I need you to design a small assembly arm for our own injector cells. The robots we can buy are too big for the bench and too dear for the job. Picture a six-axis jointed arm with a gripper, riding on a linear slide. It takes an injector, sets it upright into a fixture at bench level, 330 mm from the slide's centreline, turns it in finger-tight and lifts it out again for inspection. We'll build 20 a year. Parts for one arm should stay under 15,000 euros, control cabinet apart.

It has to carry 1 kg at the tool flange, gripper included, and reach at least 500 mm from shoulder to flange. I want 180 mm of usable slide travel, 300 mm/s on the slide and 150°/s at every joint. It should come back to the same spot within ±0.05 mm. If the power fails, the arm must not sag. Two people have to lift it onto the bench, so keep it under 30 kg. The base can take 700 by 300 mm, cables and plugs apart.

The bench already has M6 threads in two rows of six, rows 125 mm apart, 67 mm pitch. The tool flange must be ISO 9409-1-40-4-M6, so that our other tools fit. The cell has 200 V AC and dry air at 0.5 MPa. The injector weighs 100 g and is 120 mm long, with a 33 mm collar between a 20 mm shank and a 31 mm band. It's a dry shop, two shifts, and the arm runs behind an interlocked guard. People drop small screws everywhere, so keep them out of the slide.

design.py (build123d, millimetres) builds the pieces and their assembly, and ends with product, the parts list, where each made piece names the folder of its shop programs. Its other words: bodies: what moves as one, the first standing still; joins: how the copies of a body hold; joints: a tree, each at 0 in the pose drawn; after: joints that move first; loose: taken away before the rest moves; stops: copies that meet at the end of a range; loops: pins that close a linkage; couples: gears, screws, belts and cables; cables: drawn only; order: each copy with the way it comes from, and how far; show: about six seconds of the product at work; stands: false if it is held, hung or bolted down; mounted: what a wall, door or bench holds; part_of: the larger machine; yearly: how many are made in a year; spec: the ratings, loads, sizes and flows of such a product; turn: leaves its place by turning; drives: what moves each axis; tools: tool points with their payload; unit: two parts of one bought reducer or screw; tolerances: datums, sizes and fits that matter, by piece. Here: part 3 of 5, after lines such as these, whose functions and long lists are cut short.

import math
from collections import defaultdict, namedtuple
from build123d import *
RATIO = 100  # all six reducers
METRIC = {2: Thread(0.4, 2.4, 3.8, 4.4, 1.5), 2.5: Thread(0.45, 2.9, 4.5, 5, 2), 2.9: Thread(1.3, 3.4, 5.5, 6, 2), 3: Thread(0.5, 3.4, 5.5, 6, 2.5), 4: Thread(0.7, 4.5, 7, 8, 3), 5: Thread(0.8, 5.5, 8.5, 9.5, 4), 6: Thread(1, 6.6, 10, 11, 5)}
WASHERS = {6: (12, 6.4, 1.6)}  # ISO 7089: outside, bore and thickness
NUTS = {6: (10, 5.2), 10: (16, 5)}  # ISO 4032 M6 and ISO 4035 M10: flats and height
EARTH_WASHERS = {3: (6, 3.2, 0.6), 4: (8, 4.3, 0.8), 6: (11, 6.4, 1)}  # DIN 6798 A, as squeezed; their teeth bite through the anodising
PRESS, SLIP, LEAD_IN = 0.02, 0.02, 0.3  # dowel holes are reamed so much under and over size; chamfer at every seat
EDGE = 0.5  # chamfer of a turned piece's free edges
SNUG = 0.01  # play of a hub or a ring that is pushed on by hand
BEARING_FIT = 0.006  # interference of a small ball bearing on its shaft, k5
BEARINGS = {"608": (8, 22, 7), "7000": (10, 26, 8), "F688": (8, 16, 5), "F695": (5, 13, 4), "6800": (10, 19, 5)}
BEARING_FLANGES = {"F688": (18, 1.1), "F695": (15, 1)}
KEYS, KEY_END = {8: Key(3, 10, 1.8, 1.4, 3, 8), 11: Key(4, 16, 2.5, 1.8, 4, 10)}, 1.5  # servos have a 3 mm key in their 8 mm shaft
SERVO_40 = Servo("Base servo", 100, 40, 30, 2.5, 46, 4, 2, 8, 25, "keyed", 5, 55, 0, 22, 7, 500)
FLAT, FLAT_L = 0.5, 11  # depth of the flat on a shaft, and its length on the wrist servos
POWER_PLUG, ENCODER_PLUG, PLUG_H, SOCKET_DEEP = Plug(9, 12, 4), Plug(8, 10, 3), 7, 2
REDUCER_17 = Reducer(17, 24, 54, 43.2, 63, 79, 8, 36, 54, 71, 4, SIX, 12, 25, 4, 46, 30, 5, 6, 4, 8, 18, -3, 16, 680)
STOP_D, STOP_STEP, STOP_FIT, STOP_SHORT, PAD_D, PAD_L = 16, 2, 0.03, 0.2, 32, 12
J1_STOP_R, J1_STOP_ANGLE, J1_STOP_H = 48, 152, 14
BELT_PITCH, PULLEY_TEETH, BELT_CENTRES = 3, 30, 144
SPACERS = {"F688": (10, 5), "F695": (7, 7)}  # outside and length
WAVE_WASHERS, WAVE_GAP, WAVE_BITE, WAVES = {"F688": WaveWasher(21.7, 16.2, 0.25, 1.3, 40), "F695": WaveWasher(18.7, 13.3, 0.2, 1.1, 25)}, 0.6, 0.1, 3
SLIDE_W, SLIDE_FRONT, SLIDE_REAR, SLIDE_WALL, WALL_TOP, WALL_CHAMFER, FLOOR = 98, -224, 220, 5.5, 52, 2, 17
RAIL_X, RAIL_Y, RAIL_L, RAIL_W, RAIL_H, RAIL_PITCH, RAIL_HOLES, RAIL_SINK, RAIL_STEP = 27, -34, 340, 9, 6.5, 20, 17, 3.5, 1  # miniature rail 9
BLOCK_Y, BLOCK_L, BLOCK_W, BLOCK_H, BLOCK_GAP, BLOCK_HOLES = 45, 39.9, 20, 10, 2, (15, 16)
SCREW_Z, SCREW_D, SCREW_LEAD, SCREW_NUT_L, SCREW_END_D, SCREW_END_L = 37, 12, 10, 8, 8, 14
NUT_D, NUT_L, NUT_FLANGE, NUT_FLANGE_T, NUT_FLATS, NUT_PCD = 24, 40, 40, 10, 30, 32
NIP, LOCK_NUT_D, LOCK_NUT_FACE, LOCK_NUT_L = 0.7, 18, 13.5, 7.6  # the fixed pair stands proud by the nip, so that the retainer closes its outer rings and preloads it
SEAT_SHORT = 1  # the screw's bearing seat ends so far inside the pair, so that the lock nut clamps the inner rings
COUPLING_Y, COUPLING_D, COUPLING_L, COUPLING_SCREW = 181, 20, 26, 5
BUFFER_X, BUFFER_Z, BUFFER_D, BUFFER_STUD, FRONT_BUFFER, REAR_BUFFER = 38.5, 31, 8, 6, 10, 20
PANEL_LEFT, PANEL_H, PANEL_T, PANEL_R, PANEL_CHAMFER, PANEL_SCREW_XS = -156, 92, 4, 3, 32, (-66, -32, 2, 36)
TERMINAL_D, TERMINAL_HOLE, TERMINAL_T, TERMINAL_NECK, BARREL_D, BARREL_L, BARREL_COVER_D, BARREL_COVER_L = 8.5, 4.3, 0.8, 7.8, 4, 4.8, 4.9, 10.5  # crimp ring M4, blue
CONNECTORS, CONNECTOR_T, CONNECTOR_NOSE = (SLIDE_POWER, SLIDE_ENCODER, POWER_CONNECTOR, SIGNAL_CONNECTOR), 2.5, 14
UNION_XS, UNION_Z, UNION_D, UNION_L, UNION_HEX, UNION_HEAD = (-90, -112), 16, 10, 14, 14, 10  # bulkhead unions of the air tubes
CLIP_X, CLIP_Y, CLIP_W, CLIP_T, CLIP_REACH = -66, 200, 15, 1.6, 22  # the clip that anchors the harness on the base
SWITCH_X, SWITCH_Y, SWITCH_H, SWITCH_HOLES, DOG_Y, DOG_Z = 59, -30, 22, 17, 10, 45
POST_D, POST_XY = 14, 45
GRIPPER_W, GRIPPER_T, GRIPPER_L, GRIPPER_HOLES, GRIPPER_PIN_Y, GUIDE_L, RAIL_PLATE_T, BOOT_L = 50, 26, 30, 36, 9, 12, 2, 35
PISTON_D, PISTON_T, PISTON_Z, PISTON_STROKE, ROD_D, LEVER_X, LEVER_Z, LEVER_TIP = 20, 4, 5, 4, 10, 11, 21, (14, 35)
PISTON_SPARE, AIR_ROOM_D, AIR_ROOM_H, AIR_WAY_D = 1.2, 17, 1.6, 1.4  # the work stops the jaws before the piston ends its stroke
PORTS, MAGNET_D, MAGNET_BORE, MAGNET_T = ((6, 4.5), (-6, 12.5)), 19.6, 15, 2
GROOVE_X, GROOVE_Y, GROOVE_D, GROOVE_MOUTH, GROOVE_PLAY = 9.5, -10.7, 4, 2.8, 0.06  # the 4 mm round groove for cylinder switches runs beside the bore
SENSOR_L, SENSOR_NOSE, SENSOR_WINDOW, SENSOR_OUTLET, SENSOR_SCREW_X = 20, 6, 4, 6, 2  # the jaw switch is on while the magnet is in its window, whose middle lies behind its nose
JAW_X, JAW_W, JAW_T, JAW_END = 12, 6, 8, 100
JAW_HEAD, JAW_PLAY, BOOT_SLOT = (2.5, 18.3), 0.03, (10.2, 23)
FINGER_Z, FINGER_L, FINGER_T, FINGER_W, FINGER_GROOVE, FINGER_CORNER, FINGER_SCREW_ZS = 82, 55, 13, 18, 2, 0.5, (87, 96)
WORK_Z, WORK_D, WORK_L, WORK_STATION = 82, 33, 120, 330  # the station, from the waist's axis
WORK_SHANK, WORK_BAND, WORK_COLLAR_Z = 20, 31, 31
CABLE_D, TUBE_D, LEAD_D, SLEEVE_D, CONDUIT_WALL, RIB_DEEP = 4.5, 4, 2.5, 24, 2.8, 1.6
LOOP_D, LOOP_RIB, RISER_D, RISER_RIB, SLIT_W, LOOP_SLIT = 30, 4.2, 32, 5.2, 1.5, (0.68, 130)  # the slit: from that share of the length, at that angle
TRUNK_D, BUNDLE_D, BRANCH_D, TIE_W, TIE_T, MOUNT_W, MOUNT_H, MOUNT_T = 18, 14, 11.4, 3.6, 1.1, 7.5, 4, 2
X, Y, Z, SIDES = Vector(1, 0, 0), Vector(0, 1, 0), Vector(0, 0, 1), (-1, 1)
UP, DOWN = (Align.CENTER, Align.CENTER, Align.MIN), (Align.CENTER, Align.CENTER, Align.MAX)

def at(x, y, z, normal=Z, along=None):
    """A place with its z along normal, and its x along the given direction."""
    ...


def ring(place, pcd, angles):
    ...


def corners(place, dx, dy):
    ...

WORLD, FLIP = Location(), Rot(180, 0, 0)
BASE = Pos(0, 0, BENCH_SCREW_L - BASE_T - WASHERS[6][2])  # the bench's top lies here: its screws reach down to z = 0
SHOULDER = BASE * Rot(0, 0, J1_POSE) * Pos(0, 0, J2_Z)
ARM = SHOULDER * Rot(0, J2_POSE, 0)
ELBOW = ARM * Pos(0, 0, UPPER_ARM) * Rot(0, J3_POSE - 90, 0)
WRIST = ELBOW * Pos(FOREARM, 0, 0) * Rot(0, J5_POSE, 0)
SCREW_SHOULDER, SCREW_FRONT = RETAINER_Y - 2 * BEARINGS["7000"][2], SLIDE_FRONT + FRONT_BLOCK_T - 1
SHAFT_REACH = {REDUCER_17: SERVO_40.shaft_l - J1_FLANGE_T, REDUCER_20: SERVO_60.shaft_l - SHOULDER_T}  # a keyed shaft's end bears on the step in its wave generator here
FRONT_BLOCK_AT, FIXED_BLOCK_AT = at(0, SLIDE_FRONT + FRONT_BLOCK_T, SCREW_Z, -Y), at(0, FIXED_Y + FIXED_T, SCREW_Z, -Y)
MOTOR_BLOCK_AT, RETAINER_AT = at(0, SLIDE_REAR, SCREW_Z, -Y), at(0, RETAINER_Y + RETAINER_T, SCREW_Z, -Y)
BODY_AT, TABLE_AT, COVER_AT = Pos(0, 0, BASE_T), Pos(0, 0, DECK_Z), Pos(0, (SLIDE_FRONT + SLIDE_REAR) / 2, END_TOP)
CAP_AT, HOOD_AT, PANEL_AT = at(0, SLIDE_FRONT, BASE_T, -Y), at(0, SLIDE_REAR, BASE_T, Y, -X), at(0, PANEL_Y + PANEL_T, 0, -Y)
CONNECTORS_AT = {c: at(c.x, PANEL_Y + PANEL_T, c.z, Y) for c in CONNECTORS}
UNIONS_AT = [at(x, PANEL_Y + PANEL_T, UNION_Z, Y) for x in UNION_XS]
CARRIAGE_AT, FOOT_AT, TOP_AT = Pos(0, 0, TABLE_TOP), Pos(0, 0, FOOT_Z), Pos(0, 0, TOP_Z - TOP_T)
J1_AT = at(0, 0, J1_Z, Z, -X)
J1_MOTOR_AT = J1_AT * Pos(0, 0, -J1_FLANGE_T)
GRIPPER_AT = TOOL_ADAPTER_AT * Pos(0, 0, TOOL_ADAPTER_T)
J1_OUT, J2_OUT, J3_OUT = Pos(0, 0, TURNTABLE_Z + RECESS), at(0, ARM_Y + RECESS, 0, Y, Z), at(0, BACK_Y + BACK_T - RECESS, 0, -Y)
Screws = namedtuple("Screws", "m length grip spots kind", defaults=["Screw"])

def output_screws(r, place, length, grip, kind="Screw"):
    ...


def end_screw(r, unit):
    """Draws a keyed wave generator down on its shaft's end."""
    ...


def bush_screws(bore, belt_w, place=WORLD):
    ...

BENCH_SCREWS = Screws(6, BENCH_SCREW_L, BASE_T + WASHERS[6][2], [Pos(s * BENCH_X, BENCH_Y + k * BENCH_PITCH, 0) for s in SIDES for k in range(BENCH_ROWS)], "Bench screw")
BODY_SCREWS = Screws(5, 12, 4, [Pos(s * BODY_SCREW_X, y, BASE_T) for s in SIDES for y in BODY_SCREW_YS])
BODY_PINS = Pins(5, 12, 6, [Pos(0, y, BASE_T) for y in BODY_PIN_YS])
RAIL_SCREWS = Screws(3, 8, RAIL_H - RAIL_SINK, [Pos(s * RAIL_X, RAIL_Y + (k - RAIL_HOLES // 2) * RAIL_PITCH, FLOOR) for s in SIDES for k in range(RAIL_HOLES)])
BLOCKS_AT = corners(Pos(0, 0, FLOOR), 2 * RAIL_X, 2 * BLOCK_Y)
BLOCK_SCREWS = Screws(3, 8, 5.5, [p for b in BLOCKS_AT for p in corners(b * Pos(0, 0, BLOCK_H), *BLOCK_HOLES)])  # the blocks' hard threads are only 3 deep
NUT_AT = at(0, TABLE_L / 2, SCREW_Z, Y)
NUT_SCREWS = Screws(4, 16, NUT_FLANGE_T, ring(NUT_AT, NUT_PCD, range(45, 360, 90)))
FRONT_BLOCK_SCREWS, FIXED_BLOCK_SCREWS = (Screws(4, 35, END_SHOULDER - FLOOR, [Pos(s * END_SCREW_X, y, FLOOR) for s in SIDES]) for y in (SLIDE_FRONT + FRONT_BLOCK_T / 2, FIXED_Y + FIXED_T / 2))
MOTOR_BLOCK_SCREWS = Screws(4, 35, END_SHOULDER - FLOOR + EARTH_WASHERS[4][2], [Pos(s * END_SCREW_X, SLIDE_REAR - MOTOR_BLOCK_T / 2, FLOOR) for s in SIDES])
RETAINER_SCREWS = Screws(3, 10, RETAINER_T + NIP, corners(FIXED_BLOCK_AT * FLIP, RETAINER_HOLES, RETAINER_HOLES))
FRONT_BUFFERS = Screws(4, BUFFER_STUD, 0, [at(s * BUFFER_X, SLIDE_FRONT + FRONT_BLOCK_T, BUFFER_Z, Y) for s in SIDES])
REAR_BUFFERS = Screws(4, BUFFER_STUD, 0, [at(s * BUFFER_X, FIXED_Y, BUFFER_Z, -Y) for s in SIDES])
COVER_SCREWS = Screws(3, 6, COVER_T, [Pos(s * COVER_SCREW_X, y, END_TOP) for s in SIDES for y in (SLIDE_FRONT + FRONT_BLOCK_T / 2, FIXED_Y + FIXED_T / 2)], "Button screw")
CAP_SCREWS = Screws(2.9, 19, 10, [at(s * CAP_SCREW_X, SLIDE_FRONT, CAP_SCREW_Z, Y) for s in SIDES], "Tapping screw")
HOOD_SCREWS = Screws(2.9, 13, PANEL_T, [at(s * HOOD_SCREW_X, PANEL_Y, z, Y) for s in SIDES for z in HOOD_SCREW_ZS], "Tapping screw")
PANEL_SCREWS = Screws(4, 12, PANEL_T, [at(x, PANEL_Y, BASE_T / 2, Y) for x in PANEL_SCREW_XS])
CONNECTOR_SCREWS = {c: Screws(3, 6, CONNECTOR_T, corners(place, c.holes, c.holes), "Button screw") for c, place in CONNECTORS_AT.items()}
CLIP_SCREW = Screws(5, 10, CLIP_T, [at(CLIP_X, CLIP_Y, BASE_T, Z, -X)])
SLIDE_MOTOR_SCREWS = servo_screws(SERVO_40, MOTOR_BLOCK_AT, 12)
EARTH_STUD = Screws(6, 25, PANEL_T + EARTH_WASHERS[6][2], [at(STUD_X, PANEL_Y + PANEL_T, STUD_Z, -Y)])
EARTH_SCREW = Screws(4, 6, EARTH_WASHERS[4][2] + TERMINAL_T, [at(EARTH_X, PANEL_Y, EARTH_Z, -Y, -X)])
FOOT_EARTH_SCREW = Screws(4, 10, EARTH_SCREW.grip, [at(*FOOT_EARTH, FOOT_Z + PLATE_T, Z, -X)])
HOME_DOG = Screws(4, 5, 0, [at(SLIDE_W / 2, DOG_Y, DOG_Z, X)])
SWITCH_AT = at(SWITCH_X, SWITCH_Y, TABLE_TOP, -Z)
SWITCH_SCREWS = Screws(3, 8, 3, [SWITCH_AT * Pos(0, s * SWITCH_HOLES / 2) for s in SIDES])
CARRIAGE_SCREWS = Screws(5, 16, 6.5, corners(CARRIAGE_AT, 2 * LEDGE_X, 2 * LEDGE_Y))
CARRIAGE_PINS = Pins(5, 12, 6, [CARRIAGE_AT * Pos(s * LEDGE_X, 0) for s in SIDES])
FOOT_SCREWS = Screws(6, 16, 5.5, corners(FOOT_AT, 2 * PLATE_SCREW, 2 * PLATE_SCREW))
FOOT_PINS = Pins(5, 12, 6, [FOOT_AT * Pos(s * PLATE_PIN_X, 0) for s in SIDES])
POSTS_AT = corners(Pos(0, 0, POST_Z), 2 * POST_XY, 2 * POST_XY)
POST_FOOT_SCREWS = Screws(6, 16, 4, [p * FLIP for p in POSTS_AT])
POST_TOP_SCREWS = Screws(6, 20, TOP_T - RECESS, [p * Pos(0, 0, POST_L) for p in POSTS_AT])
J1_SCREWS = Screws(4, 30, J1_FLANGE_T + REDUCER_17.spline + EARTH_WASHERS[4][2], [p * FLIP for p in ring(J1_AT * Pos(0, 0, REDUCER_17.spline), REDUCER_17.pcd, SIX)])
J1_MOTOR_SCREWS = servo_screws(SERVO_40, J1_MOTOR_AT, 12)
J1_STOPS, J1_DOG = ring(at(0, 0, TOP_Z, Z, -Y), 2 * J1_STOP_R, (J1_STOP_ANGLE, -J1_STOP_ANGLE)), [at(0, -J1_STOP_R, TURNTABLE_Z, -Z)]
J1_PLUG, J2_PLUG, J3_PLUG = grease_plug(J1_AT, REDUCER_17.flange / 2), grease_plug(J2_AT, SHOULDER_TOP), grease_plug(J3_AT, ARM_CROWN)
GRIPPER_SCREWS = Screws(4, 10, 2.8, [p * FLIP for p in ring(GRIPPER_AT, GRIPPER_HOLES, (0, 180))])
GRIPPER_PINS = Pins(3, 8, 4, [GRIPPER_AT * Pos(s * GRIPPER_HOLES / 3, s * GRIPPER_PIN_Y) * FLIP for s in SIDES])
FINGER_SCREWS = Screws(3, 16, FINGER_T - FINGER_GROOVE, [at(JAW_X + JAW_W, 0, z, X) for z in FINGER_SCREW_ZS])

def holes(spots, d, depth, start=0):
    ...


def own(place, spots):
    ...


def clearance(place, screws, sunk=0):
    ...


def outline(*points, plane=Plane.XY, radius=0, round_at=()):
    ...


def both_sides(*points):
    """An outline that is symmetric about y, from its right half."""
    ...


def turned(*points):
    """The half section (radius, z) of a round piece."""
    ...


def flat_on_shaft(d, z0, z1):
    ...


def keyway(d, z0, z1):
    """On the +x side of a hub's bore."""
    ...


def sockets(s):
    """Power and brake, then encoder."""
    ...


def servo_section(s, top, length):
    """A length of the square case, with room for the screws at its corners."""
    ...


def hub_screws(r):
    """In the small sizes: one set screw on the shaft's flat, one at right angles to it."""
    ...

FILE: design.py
def make_bearing_ring(number, outer):
    d, big, width = BEARINGS[number]
    middle = d + 0.32 * (big - d)
    with BuildPart() as bearing:
        Cylinder((big if outer else middle) / 2, width, align=UP)
        if outer:
            chamfer(bearing.edges().filter_by(GeomType.CIRCLE), 0.3)
        if outer and number in BEARING_FLANGES:
            Cylinder(BEARING_FLANGES[number][0] / 2, BEARING_FLANGES[number][1], align=UP)
        Hole(middle / 2 + 0.1 if outer else d / 2)
    return bearing.part


def make_bearing_spacer(number):
    d, length = SPACERS[number]
    return make_sleeve(d, BEARINGS[number][0] + SLIP, length)


def make_wave_washer(number):
    """Squeezed into its gap, and drawn a little into both its seats."""
    size = WAVE_WASHERS[number]
    rise, turns = (WAVE_GAP - size.t) / 2 + WAVE_BITE, [math.radians(a) for a in range(0, 360, 10)]
    rims = [Edge.make_spline([(d / 2 * math.cos(a), d / 2 * math.sin(a), rise * (1 + math.cos(WAVES * a)) - WAVE_BITE) for a in turns], periodic=True) for d in (size.bore, size.d)]
    with BuildPart() as washer:
        extrude(Face.make_surface_from_curves(*rims), amount=size.t, dir=Z)
    return washer.part


def make_key(shaft):
    size = KEYS[shaft]
    with BuildPart() as key:
        with BuildSketch():
            SlotOverall(size.length, size.width)
        extrude(amount=size.width)
        chamfer(key.edges().filter_by(Plane.XY), 0.2)
    return key.part


def rail_section(play):
    w, n, h = RAIL_W / 2 + play, RAIL_W / 2 - 0.8 + play, RAIL_H
    return outline(*both_sides((w, 0), (w, 0.45 * h), (n, 0.58 * h), (n, 0.68 * h), (w, 0.8 * h), (w, h + play)), plane=Plane.XZ)


def make_rail():
    with BuildPart() as rail:
        extrude(rail_section(0), amount=RAIL_L / 2, both=True)
        with Locations((0, 0, RAIL_H)):
            with GridLocations(1, RAIL_PITCH, 1, RAIL_HOLES):
                CounterBoreHole(1.75, 3, RAIL_SINK)
    return rail.part


def make_rail_block():
    with BuildPart() as block:
        with Locations((0, 0, BLOCK_GAP)):
            Box(BLOCK_W, BLOCK_L - 10, BLOCK_H - BLOCK_GAP, align=UP)
            Box(BLOCK_W - 0.6, BLOCK_L, BLOCK_H - BLOCK_GAP - 0.4, align=UP)  # end caps
        extrude(rail_section(0.04), amount=BLOCK_L, both=True, mode=Mode.SUBTRACT)
        holes(corners(Pos(0, 0, BLOCK_H), *BLOCK_HOLES), 3, 3)
    return block.part


def make_ball_screw():
    """From its shoulder at z = 0: the thread toward +z, the fixed journal, lock nut's thread and drive end toward -z."""
    thread, journal = SCREW_SHOULDER - SCREW_FRONT, 2 * BEARINGS["7000"][2] + SCREW_NUT_L
    with BuildPart() as screw:
        Cylinder(SCREW_D / 2, thread, align=UP)
        Cylinder((BEARINGS["608"][0] + BEARING_FIT) / 2, thread + 10, align=UP)
        Cylinder((BEARINGS["7000"][0] + BEARING_FIT) / 2, journal - SCREW_NUT_L - SEAT_SHORT, align=DOWN)
        Cylinder(BEARINGS["7000"][0] / 2, journal, align=DOWN)
        Cylinder(SCREW_END_D / 2, journal + SCREW_END_L, align=DOWN)
        flat_on_shaft(SCREW_END_D, -journal - SCREW_END_L, -journal - 2)
    return screw.part


def make_ball_nut():
    with BuildPart() as nut:
        with BuildSketch():
            Circle(NUT_FLANGE / 2)
            Rectangle(NUT_FLANGE, NUT_FLATS, mode=Mode.INTERSECT)
        extrude(amount=NUT_FLANGE_T)
        Cylinder(NUT_D / 2, NUT_L - NUT_FLANGE_T, align=DOWN)
        Hole(SCREW_D / 2)
        clearance(NUT_AT, NUT_SCREWS)
    return nut.part


def make_lock_nut():
    r, bore = LOCK_NUT_D / 2, BEARINGS["7000"][0] / 2
    with BuildPart() as nut:
        revolve(turned((bore, 0), (LOCK_NUT_FACE / 2, 0), (r, 1.3), (r, LOCK_NUT_L), (bore, LOCK_NUT_L)), Axis.Z)
        with PolarLocations(r, 4):  # slots for a hook spanner
            Box(3, 3, LOCK_NUT_L, align=UP, mode=Mode.SUBTRACT)
    return nut.part


def make_coupling():
    with BuildPart() as coupling:
        Cylinder(COUPLING_D / 2, COUPLING_L, align=UP)
        with BuildSketch(Plane.XZ):  # the waist that flexes
            with Locations((COUPLING_D / 2, COUPLING_L / 2)):
                Rectangle(6, 4)
        revolve(axis=Axis.Z, mode=Mode.SUBTRACT)
        Hole(SCREW_END_D / 2 + SNUG)
        keyway(SERVO_40.shaft, COUPLING_L / 2, COUPLING_L)
        holes([at(COUPLING_D / 2, 0, z, X) for z in (COUPLING_SCREW, COUPLING_L - COUPLING_SCREW)], 3, COUPLING_D / 2)
    return coupling.part


def make_buffer(d, length):
    with BuildPart() as buffer:
        Cylinder(d / 2, length, align=UP)
        fillet(buffer.faces().sort_by(Axis.Z)[-1].edges(), 1)
        Cylinder(2, BUFFER_STUD, align=DOWN)
    return buffer.part


def make_sleeve(d, bore, length):
    with BuildPart() as sleeve:
        Cylinder(d / 2, length, align=UP)
        Hole(bore / 2)
    return sleeve.part


# ---- The bought gripper: its back at z = 0
GUIDE_Z, BOOT_Z = GRIPPER_L + GUIDE_L, GRIPPER_L + GUIDE_L + RAIL_PLATE_T
PORTS_AT = [at(-GRIPPER_W / 2, y, z, -X, Z) for y, z in PORTS]
AIR_ROOMS = (PISTON_Z - PISTON_SPARE - AIR_ROOM_H / 2, PISTON_Z + PISTON_T + PISTON_STROKE + AIR_ROOM_H / 2)
MAGNET_Z = PISTON_Z + PISTON_T / 2
# The switch is slid until its window begins halfway between the jaws shut empty and shut on the work: it is on only while they hold it
SENSOR_AT = at(GROOVE_X, GROOVE_Y, MAGNET_Z - PISTON_SPARE / 2 + SENSOR_WINDOW / 2 - SENSOR_NOSE + SENSOR_L / 2, -Y, Z)
SENSOR_HOLE = Pos(SENSOR_SCREW_X, 0, GRIPPER_T / 2 + GROOVE_Y)
SENSOR_SCREW = Screws(2, 4, 0, [SENSOR_HOLE * Pos(0, 0, -0.2)], "Set screw")
SENSOR_LEAD_AT = Pos((SENSOR_L - GROOVE_D) / 2, 0, SENSOR_OUTLET)


def make_gripper_body():
    chamber = PISTON_Z + PISTON_T + PISTON_STROKE
    with BuildPart() as body:
        Box(GRIPPER_W, GRIPPER_T, GRIPPER_L, align=UP)
        chamfer(body.edges().filter_by(Axis.Z), 1)
        holes([Pos(0, 0, chamber)], PISTON_D + 0.06, chamber - PISTON_Z + PISTON_SPARE)
        holes([Pos(0, 0, z + AIR_ROOM_H / 2) for z in AIR_ROOMS], AIR_ROOM_D, AIR_ROOM_H)
        holes([Pos(0, 0, GRIPPER_L)], ROD_D + 0.06, GRIPPER_L - chamber)
        with Locations((0, 0, GRIPPER_L)):  # room for the levers
            Box(40, 6.8, GRIPPER_L - chamber - 3, align=DOWN, mode=Mode.SUBTRACT)
        with Locations(*[at(s * LEVER_X, 0, LEVER_Z, Y) for s in SIDES]):
            Cylinder(1.5, GRIPPER_T / 2)
        holes([at(s * GRIPPER_HOLES / 2, -GRIPPER_T / 2, GRIPPER_L - 7, -Y) for s in SIDES], 4.3, 6)  # side mounting holes
        holes([at(s * GRIPPER_HOLES / 2, GRIPPER_T / 2, GRIPPER_L - 7, Y) for s in SIDES], 4.3, 6)
        holes(PORTS_AT, 5, 4.5)
        holes([at(-GRIPPER_W / 2, y, z, -X) for (y, _), z in zip(PORTS, AIR_ROOMS)], AIR_WAY_D, GRIPPER_W / 2 - 4.5)  # air passages to both sides of the piston
        holes(own(GRIPPER_AT, GRIPPER_SCREWS.spots), 4, 9)
        holes(own(GRIPPER_AT, GRIPPER_PINS.spots), GRIPPER_PINS.d - SNUG, GRIPPER_PINS.deep + 0.5)
        with BuildSketch():  # the switch's groove
            with Locations((GROOVE_X, GROOVE_Y)):
                Circle((GROOVE_D + GROOVE_PLAY) / 2)
                Rectangle(GROOVE_MOUTH + GROOVE_PLAY, GROOVE_D, align=(Align.CENTER, Align.MAX))
        extrude(amount=GRIPPER_L, mode=Mode.SUBTRACT)
    return body.part


def make_gripper_guide():
    with BuildPart() as guide:
        with Locations((0, 0, GRIPPER_L)):
            Box(GRIPPER_W - 2, GRIPPER_T, GUIDE_L, align=UP)
            Box(GRIPPER_W - 3, JAW_T + 0.06, GUIDE_L, align=UP, mode=Mode.SUBTRACT)
        with Locations((0, 0, GUIDE_Z)):
            Box(GRIPPER_W - 3, JAW_T + 6 + JAW_PLAY, 3 + JAW_PLAY, align=DOWN, mode=Mode.SUBTRACT)
    return guide.part


def make_gripper_keeper():
    with BuildPart() as keeper:
        with Locations((0, 0, GUIDE_Z)):
            Box(GRIPPER_W - 3, GRIPPER_T, RAIL_PLATE_T, align=UP)
            Box(GRIPPER_W - 4, JAW_T + 0.06, RAIL_PLATE_T, align=UP, mode=Mode.SUBTRACT)
    return keeper.part


def make_gripper_boot():
    """A pleated rubber cover with a lobe round each jaw."""
    w, top = GRIPPER_W / 2, BOOT_Z + BOOT_L
    with BuildPart() as boot:
        extrude(outline(*both_sides((w - 1, BOOT_Z), (w + 1, BOOT_Z + 10), (w + 5, top - 9), (w + 3, top), (8, top), (4, top - 5)), plane=Plane.XZ, radius=2, round_at=(2, 3, 4, 7, 8, 9)), amount=GRIPPER_T / 2, both=True)
        t = GRIPPER_T / 2
        extrude(outline(*both_sides((t, BOOT_Z), (t, BOOT_Z + 8), (t - 4, top)), plane=Plane.YZ), amount=GRIPPER_W, both=True, mode=Mode.INTERSECT)
        with Locations(*[Pos(s * x, side * (t - 2), BOOT_Z + 22) * Rot(side * 8, s * lean, 0) for s in SIDES for side in SIDES for x, lean in ((6, -30), (14, -5), (22, 18))]):
            Cylinder(1.3, 19)
        with Locations((0, 0, BOOT_Z)):
            Box(GRIPPER_W - 4, JAW_T + 6, BOOT_L - 8, align=UP, mode=Mode.SUBTRACT)
        with Locations(*[(s * sum(BOOT_SLOT) / 2, 0, top) for s in SIDES]):
            Box(BOOT_SLOT[1] - BOOT_SLOT[0], JAW_T + 0.4, 10, align=DOWN, mode=Mode.SUBTRACT)
    return boot.part


def make_gripper_piston():
    with BuildPart() as piston:
        with Locations((0, 0, PISTON_Z)):
            Cylinder(PISTON_D / 2, PISTON_T, align=UP)
            Cylinder(ROD_D / 2, LEVER_Z + 3 - PISTON_Z, align=UP)
        with Locations((0, 0, LEVER_Z + 3)):
            Box(ROD_D, 6.6, 8, align=DOWN, mode=Mode.SUBTRACT)
        with Locations(at(0, 0, LEVER_Z, Y)):
            Cylinder(1.5, 8)
        with Locations((0, 0, MAGNET_Z)):  # the magnet's groove
            Cylinder(PISTON_D / 2, MAGNET_T, mode=Mode.SUBTRACT)
            Cylinder(MAGNET_BORE / 2, MAGNET_T)
    return piston.part


def make_gripper_magnet():
    with BuildPart() as magnet:
        with Locations((0, 0, MAGNET_Z)):
            Cylinder(MAGNET_D / 2, MAGNET_T)
            Hole(MAGNET_BORE / 2)
    return magnet.part


def make_gripper_lever():
    """A bell crank: its fork takes the piston's pin, its round tip lies in the jaw."""
    with BuildPart() as lever:
        with BuildSketch(Plane.XZ.offset(-0.4)):
            with Locations((LEVER_X, LEVER_Z)):
                Circle(3.5)
            with Locations((LEVER_X / 2 - 1, LEVER_Z)):
                Rectangle(LEVER_X + 2, 6)
            Polygon((LEVER_X - 2.5, LEVER_Z), (LEVER_X + 2.5, LEVER_Z), (LEVER_TIP[0] + 0.7, LEVER_TIP[1]), (LEVER_TIP[0] - 1, LEVER_TIP[1]), align=None)
            with Locations(LEVER_TIP):
                Circle(2.25)
            with Locations((LEVER_X, LEVER_Z)):
                Circle(1.53, mode=Mode.SUBTRACT)
            with Locations((-1.5, LEVER_Z)):
                SlotCenterToCenter(4, 3.06, mode=Mode.SUBTRACT)
        extrude(amount=-2.8)
    return lever.part


def make_gripper_jaw():
    x, z = LEVER_TIP
    with BuildPart() as jaw:
        with Locations((JAW_X + JAW_W / 2, 0, GUIDE_Z - 3)):
            Box(JAW_W, JAW_T, JAW_END - GUIDE_Z + 3, align=UP)
        chamfer(jaw.edges().filter_by(Axis.Z), FINGER_CORNER)
        with Locations((x, 0, GUIDE_Z - JAW_PLAY / 2)):
            Box(8.6, JAW_T, GUIDE_Z - z + 2.5, align=DOWN)
        with Locations((sum(JAW_HEAD) / 2, 0, GUIDE_Z - JAW_PLAY / 2)):
            Box(JAW_HEAD[1] - JAW_HEAD[0], JAW_T + 6, 3, align=DOWN)
        with Locations((x, 0, z + 2.6)):
            Box(4.56, JAW_T, 8, align=DOWN, mode=Mode.SUBTRACT)
        holes(FINGER_SCREWS.spots, FINGER_SCREWS.m, JAW_W)
    return jaw.part


def make_air_fitting():
    """Push-in elbow, M5 to 4 mm tube; the tube goes in from +x."""
    with BuildPart() as fitting:
        with BuildSketch():
            RegularPolygon(3.5, 6, major_radius=False)
        extrude(amount=3)
        Cylinder(2.5, 3.5, align=DOWN)
        Cylinder(3.3, 10.5, align=UP)
        with Locations(at(0, 0, 7, X)):
            Cylinder(3.2, 11, align=UP)
        holes([Pos(0, 0, 8)], 2.5, 12)
        holes([at(11, 0, 7, X)], 2.5, 11)
        holes([at(11, 0, 7, X)], TUBE_D + 0.1, 7)
    return fitting.part


def make_jaw_switch():
    """It slides along x. Its set screw bears on the groove's floor and presses it under the lips."""
    with BuildPart() as switch:
        Cylinder(GROOVE_D / 2, SENSOR_L, rotation=(0, 90, 0))
        Box(SENSOR_L, GROOVE_MOUTH, SENSOR_HOLE.position.Z, align=UP)
        with Locations(SENSOR_LEAD_AT):
            Box(GROOVE_D, GROOVE_MOUTH, SENSOR_OUTLET, align=DOWN)
        holes([SENSOR_HOLE], SENSOR_SCREW.m, SENSOR_OUTLET)
    return switch.part


def make_work():
    """The injector that the hand holds."""
    r, shank, band = WORK_D / 2, WORK_SHANK / 2, WORK_BAND / 2
    with BuildPart() as work:
        revolve(turned((0, 0), (3.5, 0), (3.5, 10), (9, 10), (shank, 11), (shank, WORK_COLLAR_Z), (r - 1, WORK_COLLAR_Z), (r, 32), (r, 40), (r - 2, 41), (r - 2, 44), (band, 45), (band, 52), (10.5, 57), (10, 78),
                       (8.5, 78), (8.5, 82), (6.5, 83), (6.5, 88), (7.5, 89), (7.5, 98), (5, 102), (0.5, 102), (0.5, WORK_L), (0, WORK_L)), Axis.Z)
    return work.part


# ---- Screws, pins and electrical parts
def make_screw(kind, m, length):
    size = METRIC[m]
    with BuildPart() as screw:
        Cylinder(m / 2, length, align=DOWN)
        chamfer(screw.faces().sort_by(Axis.Z)[0].edges(), (0.4 if kind == "Tapping screw" else 0.12) * m)
        if kind == "Countersunk screw":
            Cone(m / 2, 1.12 * m, 0.62 * m, align=DOWN)
        elif kind == "Tapping screw":
            Cylinder(size.head / 2, 1.4, align=UP)
            with Locations((0, 0, 1.4)):
                Cone(size.head / 2, 1.8, 1, align=UP)
        elif kind == "Button screw":
            Cylinder(0.95 * m, 0.15 * m, align=UP)
            with Locations((0, 0, 0.15 * m)):
                Cone(0.95 * m, 0.5 * m, 0.4 * m, align=UP)
        elif kind != "Set screw":
            Cylinder(size.head / 2, m, align=UP)
            chamfer(screw.faces().sort_by(Axis.Z)[-1].edges(), 0.08 * m)
        with BuildSketch(Plane.XY.offset(screw.part.bounding_box().max.Z)):
            RegularPolygon((size.key if kind in ("Screw", "Bench screw") else 0.5 * m) / 2, 6, major_radius=False)
        extrude(amount=-0.4 * m, mode=Mode.SUBTRACT)
    return screw.part


def make_dowel(d, length):
    with BuildPart() as pin:
        Cylinder(d / 2, length, align=UP)
        chamfer(pin.edges().filter_by(GeomType.CIRCLE), 0.1 * d)
    return pin.part


def make_home_switch():
    with BuildPart() as switch:
        Box(8, SWITCH_HOLES + 7, SWITCH_SCREWS.grip, align=UP)
        Box(8, 10, SWITCH_H, align=UP)
        clearance(SWITCH_AT, SWITCH_SCREWS)
    return switch.part


def make_connector(c):
    """Its flange lies on the plate's outside; the leads enter its back."""
    with BuildPart() as connector:
        with BuildSketch():
            RectangleRounded(c.flange, c.flange, 2)
        extrude(amount=CONNECTOR_T)
        Cylinder(c.shell / 2, PANEL_T + c.back, align=DOWN)
        Cylinder(c.shell / 2, CONNECTOR_NOSE, align=UP)
        holes([Pos(0, 0, CONNECTOR_NOSE)], c.shell - 3, 9)
        with Locations((0, c.shell / 2 - 1.8, CONNECTOR_NOSE - 9)):  # key
            Box(2, 1.5, 8, align=UP)
        holes([Pos(0, 0, -PANEL_T - c.back) * FLIP], c.shell - 5, c.back / 2)
        clearance(CONNECTORS_AT[c], CONNECTOR_SCREWS[c])
    return connector.part


def make_air_union():
    """A tube is pushed into each end."""
    with BuildPart() as union:
        with BuildSketch():
            RegularPolygon(UNION_HEX / 2, 6, major_radius=False)
        extrude(amount=UNION_HEAD / 2)
        Cylinder(UNION_D / 2, UNION_HEAD, align=UP)
        Cylinder(UNION_D / 2, UNION_L, align=DOWN)
        Hole(1.25)
        holes([Pos(0, 0, UNION_HEAD), Pos(0, 0, -UNION_L) * FLIP], TUBE_D + 0.1, 10)
    return union.part


def make_nut(m):
    flats, height = NUTS[m]
    with BuildPart() as nut:
        with BuildSketch():
            RegularPolygon(flats / 2, 6, major_radius=False)
            Circle(m / 2, mode=Mode.SUBTRACT)
        extrude(amount=height)
    return nut.part


def make_harness_clip():
    """A lined P-clip, with its screw at the origin; the sleeve runs along y."""
    r = SLEEVE_D / 2 + CLIP_T
    with BuildPart() as clip:
        with BuildSketch(Plane.XZ):
            with Locations((CLIP_REACH, r)):
                Circle(r)
            with Locations((-CLIP_W / 2, 0)):
                Rectangle(CLIP_REACH + CLIP_W / 2, CLIP_T, align=Align.MIN)
            with Locations((CLIP_REACH, r)):
                Circle(SLEEVE_D / 2 - SLIP, mode=Mode.SUBTRACT)
        extrude(amount=CLIP_W / 2, both=True)
        clearance(CLIP_SCREW.spots[0], CLIP_SCREW)
    return clip.part

def make_earth_terminal():
    """The wire leaves along x."""
    with BuildPart() as terminal:
        with BuildSketch():
            Circle(TERMINAL_D / 2)
            with Locations((TERMINAL_NECK / 2 - 0.1, 0)):
                Rectangle(TERMINAL_NECK - 0.2, 0.85 * BARREL_D)
            Circle(TERMINAL_HOLE / 2, mode=Mode.SUBTRACT)
        extrude(amount=TERMINAL_T)
        with BuildSketch(Plane.YZ.offset(TERMINAL_NECK - 0.8)):
            with Locations((0, BARREL_D / 2)):
                Circle(BARREL_D / 2)
                Circle(BARREL_D / 2 - TERMINAL_T, mode=Mode.SUBTRACT)
        extrude(amount=BARREL_L)
    return terminal.part


def make_earth_terminal_sleeve():
    with BuildPart() as sleeve:
        with BuildSketch(Plane.YZ.offset(TERMINAL_NECK)):
            with Locations((0, BARREL_D / 2)):
                Circle(BARREL_COVER_D / 2)
                Circle(BARREL_D / 2 + 0.03, mode=Mode.SUBTRACT)
        extrude(amount=BARREL_COVER_L)
        fillet(sleeve.edges().filter_by(GeomType.CIRCLE).group_by(Axis.X)[-1].sort_by(SortBy.RADIUS)[-1], 0.2)
    return sleeve.part


def make_tie(bundle):
    """Drawn closed round a bundle that runs along x, with its head on top."""
    with BuildPart() as tie:
        with BuildSketch(Plane.YZ):
            Circle(bundle / 2 + TIE_T)
            Circle(bundle / 2, mode=Mode.SUBTRACT)
        extrude(amount=TIE_W / 2, both=True)
        with Locations((0, 0, bundle / 2 + 0.3)):
            Box(TIE_W + 1, 4, 3, align=UP)
    return tie.part


def make_tie_mount(bundle, eye):
    """A cable tie with a screw eye at the origin; the bundle runs along x."""
    with BuildPart() as mount:
        with BuildSketch():
            SlotCenterPoint((eye[0] / 2, eye[1] / 2), eye, MOUNT_W)
        extrude(amount=MOUNT_T)
        with Locations(eye):
            Box(TIE_W + 1.5, 6, MOUNT_H - 0.3, align=UP)
        with Locations((*eye, MOUNT_H + bundle / 2)):
            add(make_tie(bundle))
        holes([Pos(0, 0, MOUNT_T)], METRIC[3].hole, MOUNT_T)
    return mount.part


def make_motor_tie(s):
    """Drawn tight round a motor and over its two leads, which lie on a saddle."""
    half, saddle = s.frame / 2, (PLUG_H - CABLE_D) / 2
    case = [(v.X, v.Y) for v in servo_section(s, 0, TIE_W).vertices().group_by(Axis.Z)[-1] if max(abs(v.X), abs(v.Y)) > half - 0.1]
    with BuildSketch() as held:
        with BuildLine():
            Polyline(*sorted(case, key=lambda p: math.atan2(p[1], p[0])), close=True)
            for side in SIDES:
                CenterArc((half + PLUG_H / 2, side * s.plug_y), CABLE_D / 2, -90, 180)
        make_hull()
    with BuildPart() as tie:
        with BuildSketch():
            offset(held.sketch, TIE_T)
            add(held.sketch - Pos(half + saddle / 2, 0) * Face.make_rect(saddle, s.frame), mode=Mode.SUBTRACT)
        extrude(amount=TIE_W / 2, both=True)
        with Locations(at(-half - 0.3, 0, 0, -X, Z)):
            Box(TIE_W + 1, 4, 3, align=UP)
    return tie.part


def make_post_tie(slope):
    """A swivel tie: one loop round a post on z, the other round the conduit in front of it."""
    with BuildPart() as tie:
        Cylinder(POST_D / 2 + TIE_T, TIE_W)
        with Locations((0, -POST_D / 2 - MOUNT_H / 2, 0)):
            Box(4, MOUNT_H - 0.6, TIE_W)
        Hole(POST_D / 2 - SLIP)
        with Locations(Pos(0, -POST_D / 2 - MOUNT_H - LOOP_D / 2, 0) * Rot(0, slope, 0)):
            add(make_tie(LOOP_D))
    return tie.part


def course(points, tangents=None):
    return Edge.make_spline([Vector(p) for p in points], tangents=tangents)


def stations(line, shares):
    """Planes square to a line at these shares of its length, which follow it without twisting."""
    planes, across = [], Vector(0.1, 0.2, 1)
    for share in shares:
        way = line % share
        across = (across - way * across.dot(way)).normalized()
        planes.append(Plane(line @ share, x_dir=across, z_dir=way))
    return planes


def make_conduit(line, d, pitch, slit_at=None):
    # Its thin wall is corrugated inside too; it is drawn smooth inside, and its slit only where it gapes
    count = round(line.length / pitch)
    ribs = [((k + u) / count, d / 2 - dip) for k in range(count) for u, dip in ((0, RIB_DEEP), (0.25, 0), (0.75, 0))] + [(1, d / 2 - RIB_DEEP)]
    planes = stations(line, [share for share, _ in ribs])
    outer = [Wire.make_circle(r, plane) for (_, r), plane in zip(ribs, planes)]
    inner = [Wire.make_circle(d / 2 - CONDUIT_WALL, plane) for plane in planes[::3]]
    skins = [Shell.make_loft(wires, ruled=True).faces() for wires in (outer, inner)]
    with BuildPart() as conduit:
        add(Solid(Shell([*skins[0], *skins[1], *[Face(outer[k], [inner[k]]) for k in (0, -1)]])).fix(), clean=False)
        if slit_at:
            start, angle = slit_at
            gaps = [plane.location * Rot(0, 0, angle) * Pos(d / 2, 0) * Wire.make_rect(4 * CONDUIT_WALL, SLIT_W) for plane in planes[3 * round(start * count) + 1:-3:12]]
            add(Solid.make_loft(gaps), mode=Mode.SUBTRACT, clean=False)
    return conduit.part


# ---- The copies: what each is, which body it moves with, and how it goes in
GRIPPER = WRIST * GRIPPER_AT
FRAMES = {body: frame for frame, bodies in (
    (BASE, ("frame", "slide screw", "carriage", "waist rotor")), (SHOULDER, ("shoulder", "shoulder rotor")), (ARM, ("upper arm", "elbow rotor", "elbow input")),
    (ELBOW, ("elbow", "roll rotor", "forearm", "bend rotor", "bend input")), (WRIST, ("wrist", "turn rotor", "hand", "piston", "upper lever", "lower lever", "upper jaw", "lower jaw", "work"))) for body in bodies}
PIECES, PLACES, BODIES, JOINS = {}, defaultdict(list), {body: [] for body in FRAMES}, []

ALUMINIUM = {"material": "aluminium 6061-T6", "finish": "#cfd2ce anodised aluminium"}
BLACK_ALUMINIUM = {"material": "aluminium 6061-T6", "finish": "black anodised aluminium"}
DARK_ALUMINIUM = {"material": "aluminium 7075-T6", "finish": "#6f685c anodised aluminium"}
SHEET = {"material": "aluminium 5052-H32", "finish": "#c6c6cc anodised aluminium"}
BLACK_STEEL, SHAFT_STEEL = {"material": "steel C45", "finish": "blackened steel"}, {"material": "steel C45", "finish": "steel"}
PALE_PLASTIC, PLATED_STEEL = {"material": "PA12", "finish": "#d5dad0 plastic"}, {"material": "mild steel S235", "finish": "nickel"}
STEEL, BRIGHT = {"material": "steel", "finish": "steel"}, {"material": "aluminium", "finish": "aluminium"}
BLACK_METAL, BLACK_PLASTIC, RUBBER = {"material": "aluminium", "finish": "#17171a paint"}, {"material": "PA6", "finish": "black plastic"}, {"material": "rubber", "finish": "black rubber"}
NYLON, URETHANE = {**BLACK_PLASTIC, "flexible": True}, {"material": "TPU", "finish": "black rubber"}
STANDARDS = {"Screw": "ISO4762 M", "Bench screw": "ISO4762 M", "Button screw": "ISO7380 M", "Countersunk screw": "ISO10642 M", "Set screw": "ISO4026 M", "Tapping screw": "TAPPING "}


def put(body, name, places, facts):
    PIECES[name], first = facts, len(PLACES[name])
    PLACES[name] += [FRAMES[body] * place for place in places]
    copies = [f"{name}-{first + k + 1}" for k in range(len(places))]
    BODIES[body] += copies
    return copies


def made(body, name, stuff, *places):
    return put(body, name, places, {"folder": name.lower().replace(" ", "_"), **stuff})


def bought(body, name, title, stuff, *places, **facts):
    return put(body, name, places, {"bought": title, **stuff, **facts})


def join(copies, others, how):
    JOINS.extend([a, others[k % len(others)], how] for k, a in enumerate(copies))


def numbers(vector, digits=3):
    return [round(v, digits) for v in vector]


def point(frame, *xyz):
    return numbers((frame * Pos(*xyz)).position)


def toward(frame, way):
    return numbers((frame * Pos(way)).position - frame.position, 6)


def step(copies, way=None, frame=WORLD, travel=120, **words):
    return {"put": copies, **({"from": toward(frame, way), "travel": travel} if way else {}), **words}


def unit(name, steps, way, frame=WORLD, travel=160):
    """Built on the bench, then put in as one."""
    return [{"group": name, "steps": steps}, step([f"@{name}"], way, frame, travel)]


def threads(spots, m, depth, male=False, pitch=None):
    return [{"male": male, "d": m, "pitch": pitch or METRIC[m].pitch, "from": point(s, 0, 0, 0), "to": point(s, 0, 0, -depth)} for s in spots]


def screw_in(body, screws, place=WORLD, **facts):
    size, spots = f"{screws.m}x{screws.length}", [place * s * Pos(0, 0, screws.grip) for s in screws.spots]
    name = f"{screws.kind} {'' if screws.kind == 'Tapping screw' else 'M'}{size}"
    return step(bought(body, name, STANDARDS[screws.kind] + size, {"finish": "zinc steel"}, *spots, **facts), Z, FRAMES[body] * spots[0], screws.length + 25)


def washers(body, screws):
    spots = [s * Pos(0, 0, screws.grip - WASHERS[screws.m][2]) for s in screws.spots]
    return step(bought(body, f"Washer M{screws.m}", f"ISO7089 M{screws.m}", {}, *spots), Z, FRAMES[body] * spots[0], 20)


def earth_washers(body, screws, under=0):
    _, bore, t = EARTH_WASHERS[screws.m]
    spots = [s * Pos(0, 0, screws.grip - t - under) for s in screws.spots]
    return step(bought(body, f"Earth washer M{screws.m}", f"serrated lock washer DIN 6798 A {bore}", STEEL, *spots, grams=round(0.012 * screws.m ** 2, 2)), Z, FRAMES[body] * spots[0], 20)


def bond(body, screws):
    """Screws that also earth the piece under their heads."""
    return [earth_washers(body, screws), screw_in(body, screws)]


def terminal_at(screw):
    return screw.spots[0] * Pos(0, 0, EARTH_WASHERS[screw.m][2])


def earth_terminal(body, screw):
    """One end of the bonding wire, on a screw of its own."""
    title, place = "crimp ring terminal M4, blue, 1.5-2.5 mm2", terminal_at(screw)
    terminal = bought(body, "Earth terminal", title, {"material": "copper, tinned", "finish": "tin"}, place, grams=0.74)
    terminal += bought(body, "Earth terminal sleeve", title, {"material": "pvc", "finish": "blue plastic"}, place, grams=0.09)
    return [earth_washers(body, screw, under=TERMINAL_T), step(terminal, Z, FRAMES[body] * place, 20), screw_in(body, screw)]


def tie_mount(body, name, screw):
    mount = bought(body, f"{name} mount", f"cable tie {TIE_W} mm with screw eye", NYLON, *screw.spots, grams=1)
    return [step(mount, Z, FRAMES[body] * screw.spots[0], 10), screw_in(body, screw)]


def buffers(body, name, d, length, studs):
    return bought(body, f"{name} buffer", f"urethane buffer {d} x {length} with M4 stud", URETHANE, *studs.spots, grams=2, threads=threads([WORLD], 4, BUFFER_STUD, True))


def press_in(body, pins, into, place=WORLD):
    spots = [place * s * Pos(0, 0, -pins.deep) for s in pins.spots]
    copies = bought(body, f"Dowel {pins.d}x{pins.length}", f"ISO2338 {pins.d}x{pins.length}", {}, *spots)
    join(copies, into, "press")
    return step(copies, Z, FRAMES[body] * spots[0], pins.length + 10)


def set_screw(body, mouth, hub, seat_r, length):
    """In a hub's radial hole, with its tip on the flat, key or shaft."""
    return {**screw_in(body, Screws(3, length, 0, [mouth * Pos(0, 0, seat_r + length - hub / 2)], "Set screw")), "travel": 60}


def key_in(body, shaft, end):
    size = KEYS[shaft]
    spot, name = end * at(shaft / 2 - size.in_shaft, 0, -KEY_END - size.length / 2, X, Z), f"{size.width} x {size.width} x {size.length}"
    key = bought(body, f"Key {name.replace(' ', '')}", f"parallel key DIN6885 A {name}, steel C45", SHAFT_STEEL, spot, grams=round(0.0073 * size.width ** 2 * size.length, 2))
    return step(key, Z, FRAMES[body] * spot, 15)


def bearing(number, outer_body, inner_body, place, shaft):
    """Pressed on its shaft by the inner ring; the outer ring slips into its seat."""
    size = " x ".join(map(str, BEARINGS[number]))
    title, grams = {"7000": (f"angular contact ball bearing 7000 DF, {size}, one of a matched pair with light preload", 19),
                    "F688": (f"flanged ball bearing F688, {size}, sealed", 4.6), "F695": (f"flanged ball bearing F695, {size}, sealed", 2.8)}.get(number, (f"BEARING {number}", 0))
    outer, inner = (bought(body, f"Bearing {number} {part} ring", title, {**STEEL, "grams": round(grams * share, 1)} if grams else {}, FRAMES[body].inverse() * FRAMES[outer_body] * place)
                    for body, part, share in ((outer_body, "outer", 0.7), (inner_body, "inner", 0.3)))
    join(inner, shaft, "press")
    return outer + inner


Drive = namedtuple("Drive", "parts fixed moving")
SERVOS = {}


def servo(axis, s, body, rotor_body, place, spin=0):
    title = f"AC servo motor {s.watts} W 200 V 3000 rpm, {s.frame} mm frame, with multi-turn absolute encoder" + (" and 24 V brake" if s.brake else "") + f", {s.end} shaft"
    parts, tapped_end = [], {"threads": threads([Pos(0, 0, s.shaft_l)], KEYS[s.shaft].m, KEYS[s.shaft].screw_l)} if s.end == "keyed" else {}
    for part, stuff, share, places in (("flange", BRIGHT, 5, [place]), ("stator", BLACK_METAL, 31.6, [place]), ("winding", {"material": "copper", "finish": "copper"}, 18, [place]),
                                       ("bearing", STEEL, 1.2, [place * Pos(0, 0, -s.flange), place * Pos(0, 0, -s.flange - s.stator)]), ("brake", BLACK_METAL, 20, [place] if s.brake else []),
                                       ("cap", BLACK_PLASTIC, 5, [place]), ("encoder board", {"material": "FR4", "finish": "green plastic"}, 1, [place]), ("rotor", {**STEEL, **tapped_end}, 17, [place * Rot(0, 0, spin)])):
        if places:
            parts += bought(rotor_body if part == "rotor" else body, f"{s.name} {part}", title, stuff, *places, grams=round(s.grams * share / (100 if s.brake else 80)))
    SERVOS[axis] = s, body, place, Drive(parts, parts[1:2], parts[-1:])
    return parts


def plug_in(axis):
    s, body, place, motor = SERVOS[axis]
    (power, encoder), forward = (place * socket for socket in sockets(s)), axis == "roll"
    plugs = bought(body, "Power plug", "angled servo power plug, oblong and keyed, 6 poles with leading earth, 300 V 6 A", BLACK_PLASTIC, power, grams=4)
    plugs += bought(body, "Roll encoder plug" if forward else "Encoder plug", "angled servo encoder plug, round and keyed, 7 poles, 30 V 1 A" + ", outlet toward the shaft" * forward, BLACK_PLASTIC, encoder, grams=3)
    join(plugs, motor.fixed + motor.parts[-3:-2], "press")  # each is pushed in, and then held by its two captive screws
    return step(plugs, X, FRAMES[body] * place, 15)


REDUCERS = {}


def reducer(axis, r, body, out_body, in_body, place, face):
    """The gear, and the steps that fix its wave generator to the shaft in the open, before the two go together."""
    title = f"strain wave reducer size {r.size}, {RATIO} to 1, with crossed roller bearing, {r.rated} N m"
    flange, hub = [] if r.pilot else threads(ring(FLIP, r.pcd, r.angles), r.m, r.spline), [] if r.bore in KEYS else threads(hub_screws(r), 3, (r.hub - r.bore) / 2)
    output, parts = threads(output_screws(r, WORLD, 0, 0).spots, r.out_m, r.ring - 2), []
    for part, on, stuff, share, spot, tapped_holes in (("spline", body, STEEL, 30 if r.pilot else 21, place, flange), ("housing", body, STEEL, 31, place, []), ("rollers", body, STEEL, 2, place, []), ("lip seal", body, RUBBER, 0.3, place, []),
                                                       ("O-ring", body, RUBBER, 0.1, place, []), ("output", out_body, STEEL, 22, face, output), ("flexspline", out_body, STEEL, 4, face * Pos(0, 0, -r.length), []),
                                                       ("wave generator", in_body, STEEL, 10.6 if r.pilot else 19.7, place, hub)):
        if r.pilot or part != "O-ring":
            parts += bought(on, f"Size {r.size} {part}", title, stuff, spot, grams=round(r.grams * share / 100, 1), **({"threads": tapped_holes} if tapped_holes else {}))
    REDUCERS[axis], pushed_on = (r, parts), step(parts[-1:], Z, FRAMES[body] * place, 40)
    if r.bore in KEYS:
        return parts[:-1], [key_in(in_body, r.bore, place * Pos(0, 0, SHAFT_REACH[r])), pushed_on, screw_in(in_body, end_screw(r, place))]
    flat = r.bore / 2 - FLAT
    return parts[:-1], [pushed_on, *[set_screw(in_body, place * mouth, r.hub, seat_r, int(r.hub / 2 - flat)) for mouth, seat_r in zip(hub_screws(r), (flat, r.bore / 2))]]


def pulley(body, name, bore, belt_w, place, shaft, set_back=0):
    title, screws = f"timing pulley HTD 3M, {PULLEY_TEETH} teeth, for a {belt_w} mm belt, with taper clamping bush, bore {bore}", bush_screws(bore, belt_w)
    if set_back:
        title, place = f"{title}, with hub and counterbore", place * Pos(0, 0, set_back)
    wheel = bought(body, name, title, BRIGHT, place, grams=belt_w + 10, threads=threads(screws.spots, screws.m, belt_w + 1))
    bush = bought(body, f"{name} bush", title, STEEL, place, grams=bore + 1)
    join(bush, shaft, "clamp")
    return [step(wheel + bush, Z, FRAMES[body] * place, 40), screw_in(body, screws, place)]


def belt(body, name, width, colour, place):
    # It is an endless belt, slipped over the flanges while the motor is slid in on loose screws
    title = f"timing belt round-tooth {BELT_PITCH} mm, {width} wide, {2 * BELT_CENTRES + PULLEY_TEETH * BELT_PITCH} long"
    return step(bought(body, name, title, {"material": "rubber", "finish": f"{colour} rubber"}, place, grams=width, flexible=True), in_place="wound")


def input_unit(name, number, body, in_body, housing_place, shaft_place):
    """A belt-driven input shaft on two flanged bearings. The wave washer pushes the outer one out, and so draws the inner one's flange on the housing. No press force crosses their balls."""
    (bore, _, width), (spacer_d, spacer_l), wave, frame = BEARINGS[number], SPACERS[number], WAVE_WASHERS[number], FRAMES[body] * shaft_place
    housing, shaft, outer = made(body, f"{name} input housing", ALUMINIUM, housing_place), made(in_body, f"{name} input shaft", SHAFT_STEEL, shaft_place), shaft_place * Pos(0, 0, 2 * width + spacer_l) * FLIP
    spacer = bought(in_body, f"{name} bearing spacer", f"ground bearing spacer {bore} x {spacer_d} x {spacer_l}", STEEL, shaft_place * Pos(0, 0, width), grams=1.1)
    washer = bought(body, f"{name} wave washer", f"wave spring washer {wave.d} x {wave.bore} x {wave.t}, free height {wave.free}, {wave.newtons} N", {"material": "spring steel", "finish": "steel"},
                    outer * Pos(0, 0, BEARING_FLANGES[number][1]), grams=round(0.0062 * (wave.d ** 2 - wave.bore ** 2) * wave.t, 2), flexible=True)
    stack = (bearing(number, body, in_body, shaft_place, shaft), spacer, housing, washer, bearing(number, body, in_body, outer, shaft))
    return shaft, [step(shaft), *[step(copies, Z, frame, 50) for copies in stack]]


def stop_in(body, name, spots, plate):
    pins = made(body, name, BLACK_STEEL, *spots)
    join(pins, plate, "press")
    return step(pins, Z, FRAMES[body] * spots[0], 40)


def pad_on(body, stops, spots, height):
    title = f"urethane sleeve {PAD_D} x {STOP_D} x {PAD_L}, 95 Shore A"
    pads = bought(body, "Stop pad", title, URETHANE, *[s * Pos(0, 0, height - EDGE - PAD_L) for s in spots], grams=8.5)
    join(pads, stops["put"], "glue")
    return step(pads, Z, FRAMES[body] * spots[0], 30)


def build_slide():
    base, body = made("frame", "Base plate", PLATED_STEEL, WORLD), made("frame", "Slide body", ALUMINIUM, BODY_AT)
    guide = f"profile rail and carriage miniature {RAIL_W}, long, {RAIL_L} long, 2.55 kN, light preload"
    rails = bought("frame", "Rail", guide, STEEL, *[Pos(s * RAIL_X, RAIL_Y, FLOOR) for s in SIDES], grams=129)
    blocks = bought("carriage", "Rail block", guide, STEEL, *BLOCKS_AT, grams=26, threads=threads(corners(Pos(0, 0, BLOCK_H), *BLOCK_HOLES), 3, 3))
    covered = [s for s in RAIL_SCREWS.spots if abs(abs(s.position.Y) - BLOCK_Y) < BLOCK_L / 2 + 4]
    steps = [step(base), press_in("frame", BODY_PINS, base), step(body, Z), screw_in("frame", BODY_SCREWS), step(rails[:1] + blocks[:2], Z), step(rails[1:] + blocks[2:], Z),
             screw_in("frame", RAIL_SCREWS._replace(spots=[s for s in RAIL_SCREWS.spots if s not in covered])),
             {**screw_in("frame", RAIL_SCREWS._replace(spots=covered)), "aside": {block: [0, -BLOCK_Y, 0] for block in blocks}}]

    table, title, width = made("carriage", "Slide table", ALUMINIUM, TABLE_AT), f"ball screw {SCREW_D} x {SCREW_LEAD} with flanged nut, ends machined", BEARINGS["7000"][2]
    shoulder, journal = at(0, SCREW_SHOULDER, SCREW_Z, -Y, Z), at(0, SCREW_SHOULDER, SCREW_Z, Y, Z)
    screw = bought("slide screw", "Ball screw", title, STEEL, shoulder, grams=335, threads=threads([Pos(0, 0, SEAT_SHORT - 2 * width)], BEARINGS["7000"][0], SCREW_NUT_L + SEAT_SHORT, True, 0.75))
    nut = bought("carriage", "Ball nut", title, STEEL, NUT_AT, grams=150)
    fixed, front = made("frame", "Fixed block", ALUMINIUM, FIXED_BLOCK_AT), made("frame", "Front block", ALUMINIUM, FRONT_BLOCK_AT)
    lock_nut = bought("slide screw", "Lock nut", "self-locking bearing nut GUK M10 x 0.75", STEEL, journal * Pos(0, 0, 2 * width), grams=8, threads=threads([Pos(0, 0, LOCK_NUT_L)], BEARINGS["7000"][0], LOCK_NUT_L, pitch=0.75))
    front_buffers, rear_buffers = buffers("frame", "Front", BUFFER_D, FRONT_BUFFER, FRONT_BUFFERS), buffers("frame", "Rear", BUFFER_D, REAR_BUFFER, REAR_BUFFERS)
    steps += unit("screw unit", [
        step(table), press_in("carriage", CARRIAGE_PINS, table), step(screw + nut, Y, travel=400), screw_in("carriage", NUT_SCREWS), *unit("fixed end", [step(fixed), step(rear_buffers, -Y, travel=20)], Y),
        *[step(bearing("7000", "frame", "slide screw", journal * Pos(0, 0, k * width), screw), Y) for k in range(2)],
        step(made("frame", "Bearing retainer", BLACK_STEEL, RETAINER_AT), Y), screw_in("frame", RETAINER_SCREWS), step(lock_nut, Y),
        step(bearing("608", "frame", "slide screw", at(0, SCREW_FRONT, SCREW_Z, -Y), screw), -Y),
        *unit("front end", [step(front), step(made("frame", "Front cap", PALE_PLASTIC, CAP_AT), -Y), screw_in("frame", CAP_SCREWS), step(front_buffers, Y, travel=20)], -Y)], Z)
    steps += [screw_in("carriage", BLOCK_SCREWS), screw_in("frame", FRONT_BLOCK_SCREWS), screw_in("frame", FIXED_BLOCK_SCREWS)]

    coupled, key = at(0, COUPLING_Y, SCREW_Z, Y, Z), KEYS[SERVO_40.shaft]
    mouths = [at(COUPLING_D / 2, 0, z, X) for z in (COUPLING_SCREW, COUPLING_L - COUPLING_SCREW)]
    coupling = bought("slide screw", "Coupling", f"flexible shaft coupling {COUPLING_D} x {COUPLING_L}, bores {SCREW_END_D}, one keyed, 2 N m", BRIGHT, coupled, grams=16, threads=threads(mouths, 3, (COUPLING_D - SCREW_END_D) / 2))
    motor = [step(servo("slide", SERVO_40, "frame", "slide screw", MOTOR_BLOCK_AT, spin=90)), key_in("slide screw", SERVO_40.shaft, MOTOR_BLOCK_AT * Rot(0, 0, 90) * Pos(0, 0, SERVO_40.shaft_l))]
    steps += [step(coupling, Y), set_screw("slide screw", coupled * mouths[0], COUPLING_D, SCREW_END_D / 2 - FLAT, 6), step(made("frame", "Motor block", ALUMINIUM, MOTOR_BLOCK_AT), Z), *bond("frame", MOTOR_BLOCK_SCREWS),
              *unit("slide motor", motor, Y), screw_in("frame", SLIDE_MOTOR_SCREWS), set_screw("slide screw", coupled * mouths[1], COUPLING_D, SERVO_40.shaft / 2 - key.in_shaft + key.width, 5), plug_in("slide"),
              *unit("connectors", build_connectors(), Y), screw_in("frame", PANEL_SCREWS), step(made("frame", "Motor cap", PALE_PLASTIC, HOOD_AT), Z), screw_in("frame", HOOD_SCREWS),
              step(made("frame", "Slide cover", SHEET, COVER_AT), Z), screw_in("frame", COVER_SCREWS), screw_in("frame", HOME_DOG),
              washers("frame", BENCH_SCREWS), screw_in("frame", BENCH_SCREWS, hosted=True)]
    return steps


def build_connectors():
    steps = [step(made("frame", "Connector plate", PLATED_STEEL, PANEL_AT))]
    for c, place in CONNECTORS_AT.items():
        steps += [step(bought("frame", c.name, c.title, BRIGHT, place, grams=c.grams), Y), screw_in("frame", CONNECTOR_SCREWS[c])]
    unions = bought("frame", "Air union", f"push-in bulkhead union M{UNION_D} x 1 for {TUBE_D} mm tube", {"material": "brass", "finish": "nickel"}, *UNIONS_AT, grams=12, threads=threads([WORLD], UNION_D, UNION_L, True, 1))
    nuts = bought("frame", "Union nut", f"ISO4035 M{UNION_D}x1", {}, *[place * Pos(0, 0, -PANEL_T) * FLIP for place in UNIONS_AT])
    steps += [step(unions, Y, travel=40), step(nuts, -Y, travel=40), *earth_terminal("frame", EARTH_SCREW), *bond("frame", EARTH_STUD)]
    m, seat_at = EARTH_STUD.m, EARTH_STUD.spots[0] * FLIP
    nut, washer = ("Earth stud nut", f"ISO4032 M{m}", NUTS[m][1]), (f"Washer M{m}", f"ISO7089 M{m}", WASHERS[m][2])
    for name, title, height in (nut, washer, washer, nut):  # the first nut locks the stud; the lug of the cabinet's earth wire goes between the washers
        steps.append(step(bought("frame", name, title, {}, seat_at), Y, travel=40))
        seat_at *= Pos(0, 0, height)
    return steps


def build_waist():
    on, plate, top = "carriage", made("carriage", "Carriage plate", ALUMINIUM, CARRIAGE_AT), made("carriage", "Top plate", ALUMINIUM, TOP_AT)
    switch = bought(on, "Home switch", "inductive proximity switch 24 V, side sensing, 4 mm range", BLACK_PLASTIC, SWITCH_AT, grams=8)
    (gear, wave), stops = reducer("waist", REDUCER_17, on, "shoulder", "waist rotor", J1_AT, J1_OUT), stop_in(on, "Waist stop", J1_STOPS, top)
    motor = [step(made(on, "Waist motor flange", ALUMINIUM, J1_MOTOR_AT)), step(servo("waist", SERVO_40, on, "waist rotor", J1_MOTOR_AT), -Z), screw_in(on, J1_MOTOR_SCREWS), *wave]
    return [*unit("carriage", [step(plate), step(switch, -Z), screw_in(on, SWITCH_SCREWS), press_in(on, FOOT_PINS, plate)], Z), screw_in(on, CARRIAGE_SCREWS),
            *unit("pedestal", [step(made(on, "Foot plate", ALUMINIUM, FOOT_AT)), step(made(on, "Post", BLACK_STEEL, *POSTS_AT), Z), screw_in(on, POST_FOOT_SCREWS), *earth_terminal(on, FOOT_EARTH_SCREW)], Z), screw_in(on, FOOT_SCREWS),
            *unit("waist drive", [step(top), stops, step(gear, -Z), *unit("waist motor", motor, -Z), *bond(on, J1_SCREWS), screw_in(on, J1_PLUG), plug_in("waist")], Z),
            screw_in(on, POST_TOP_SCREWS), pad_on(on, stops, J1_STOPS, J1_STOP_H)]
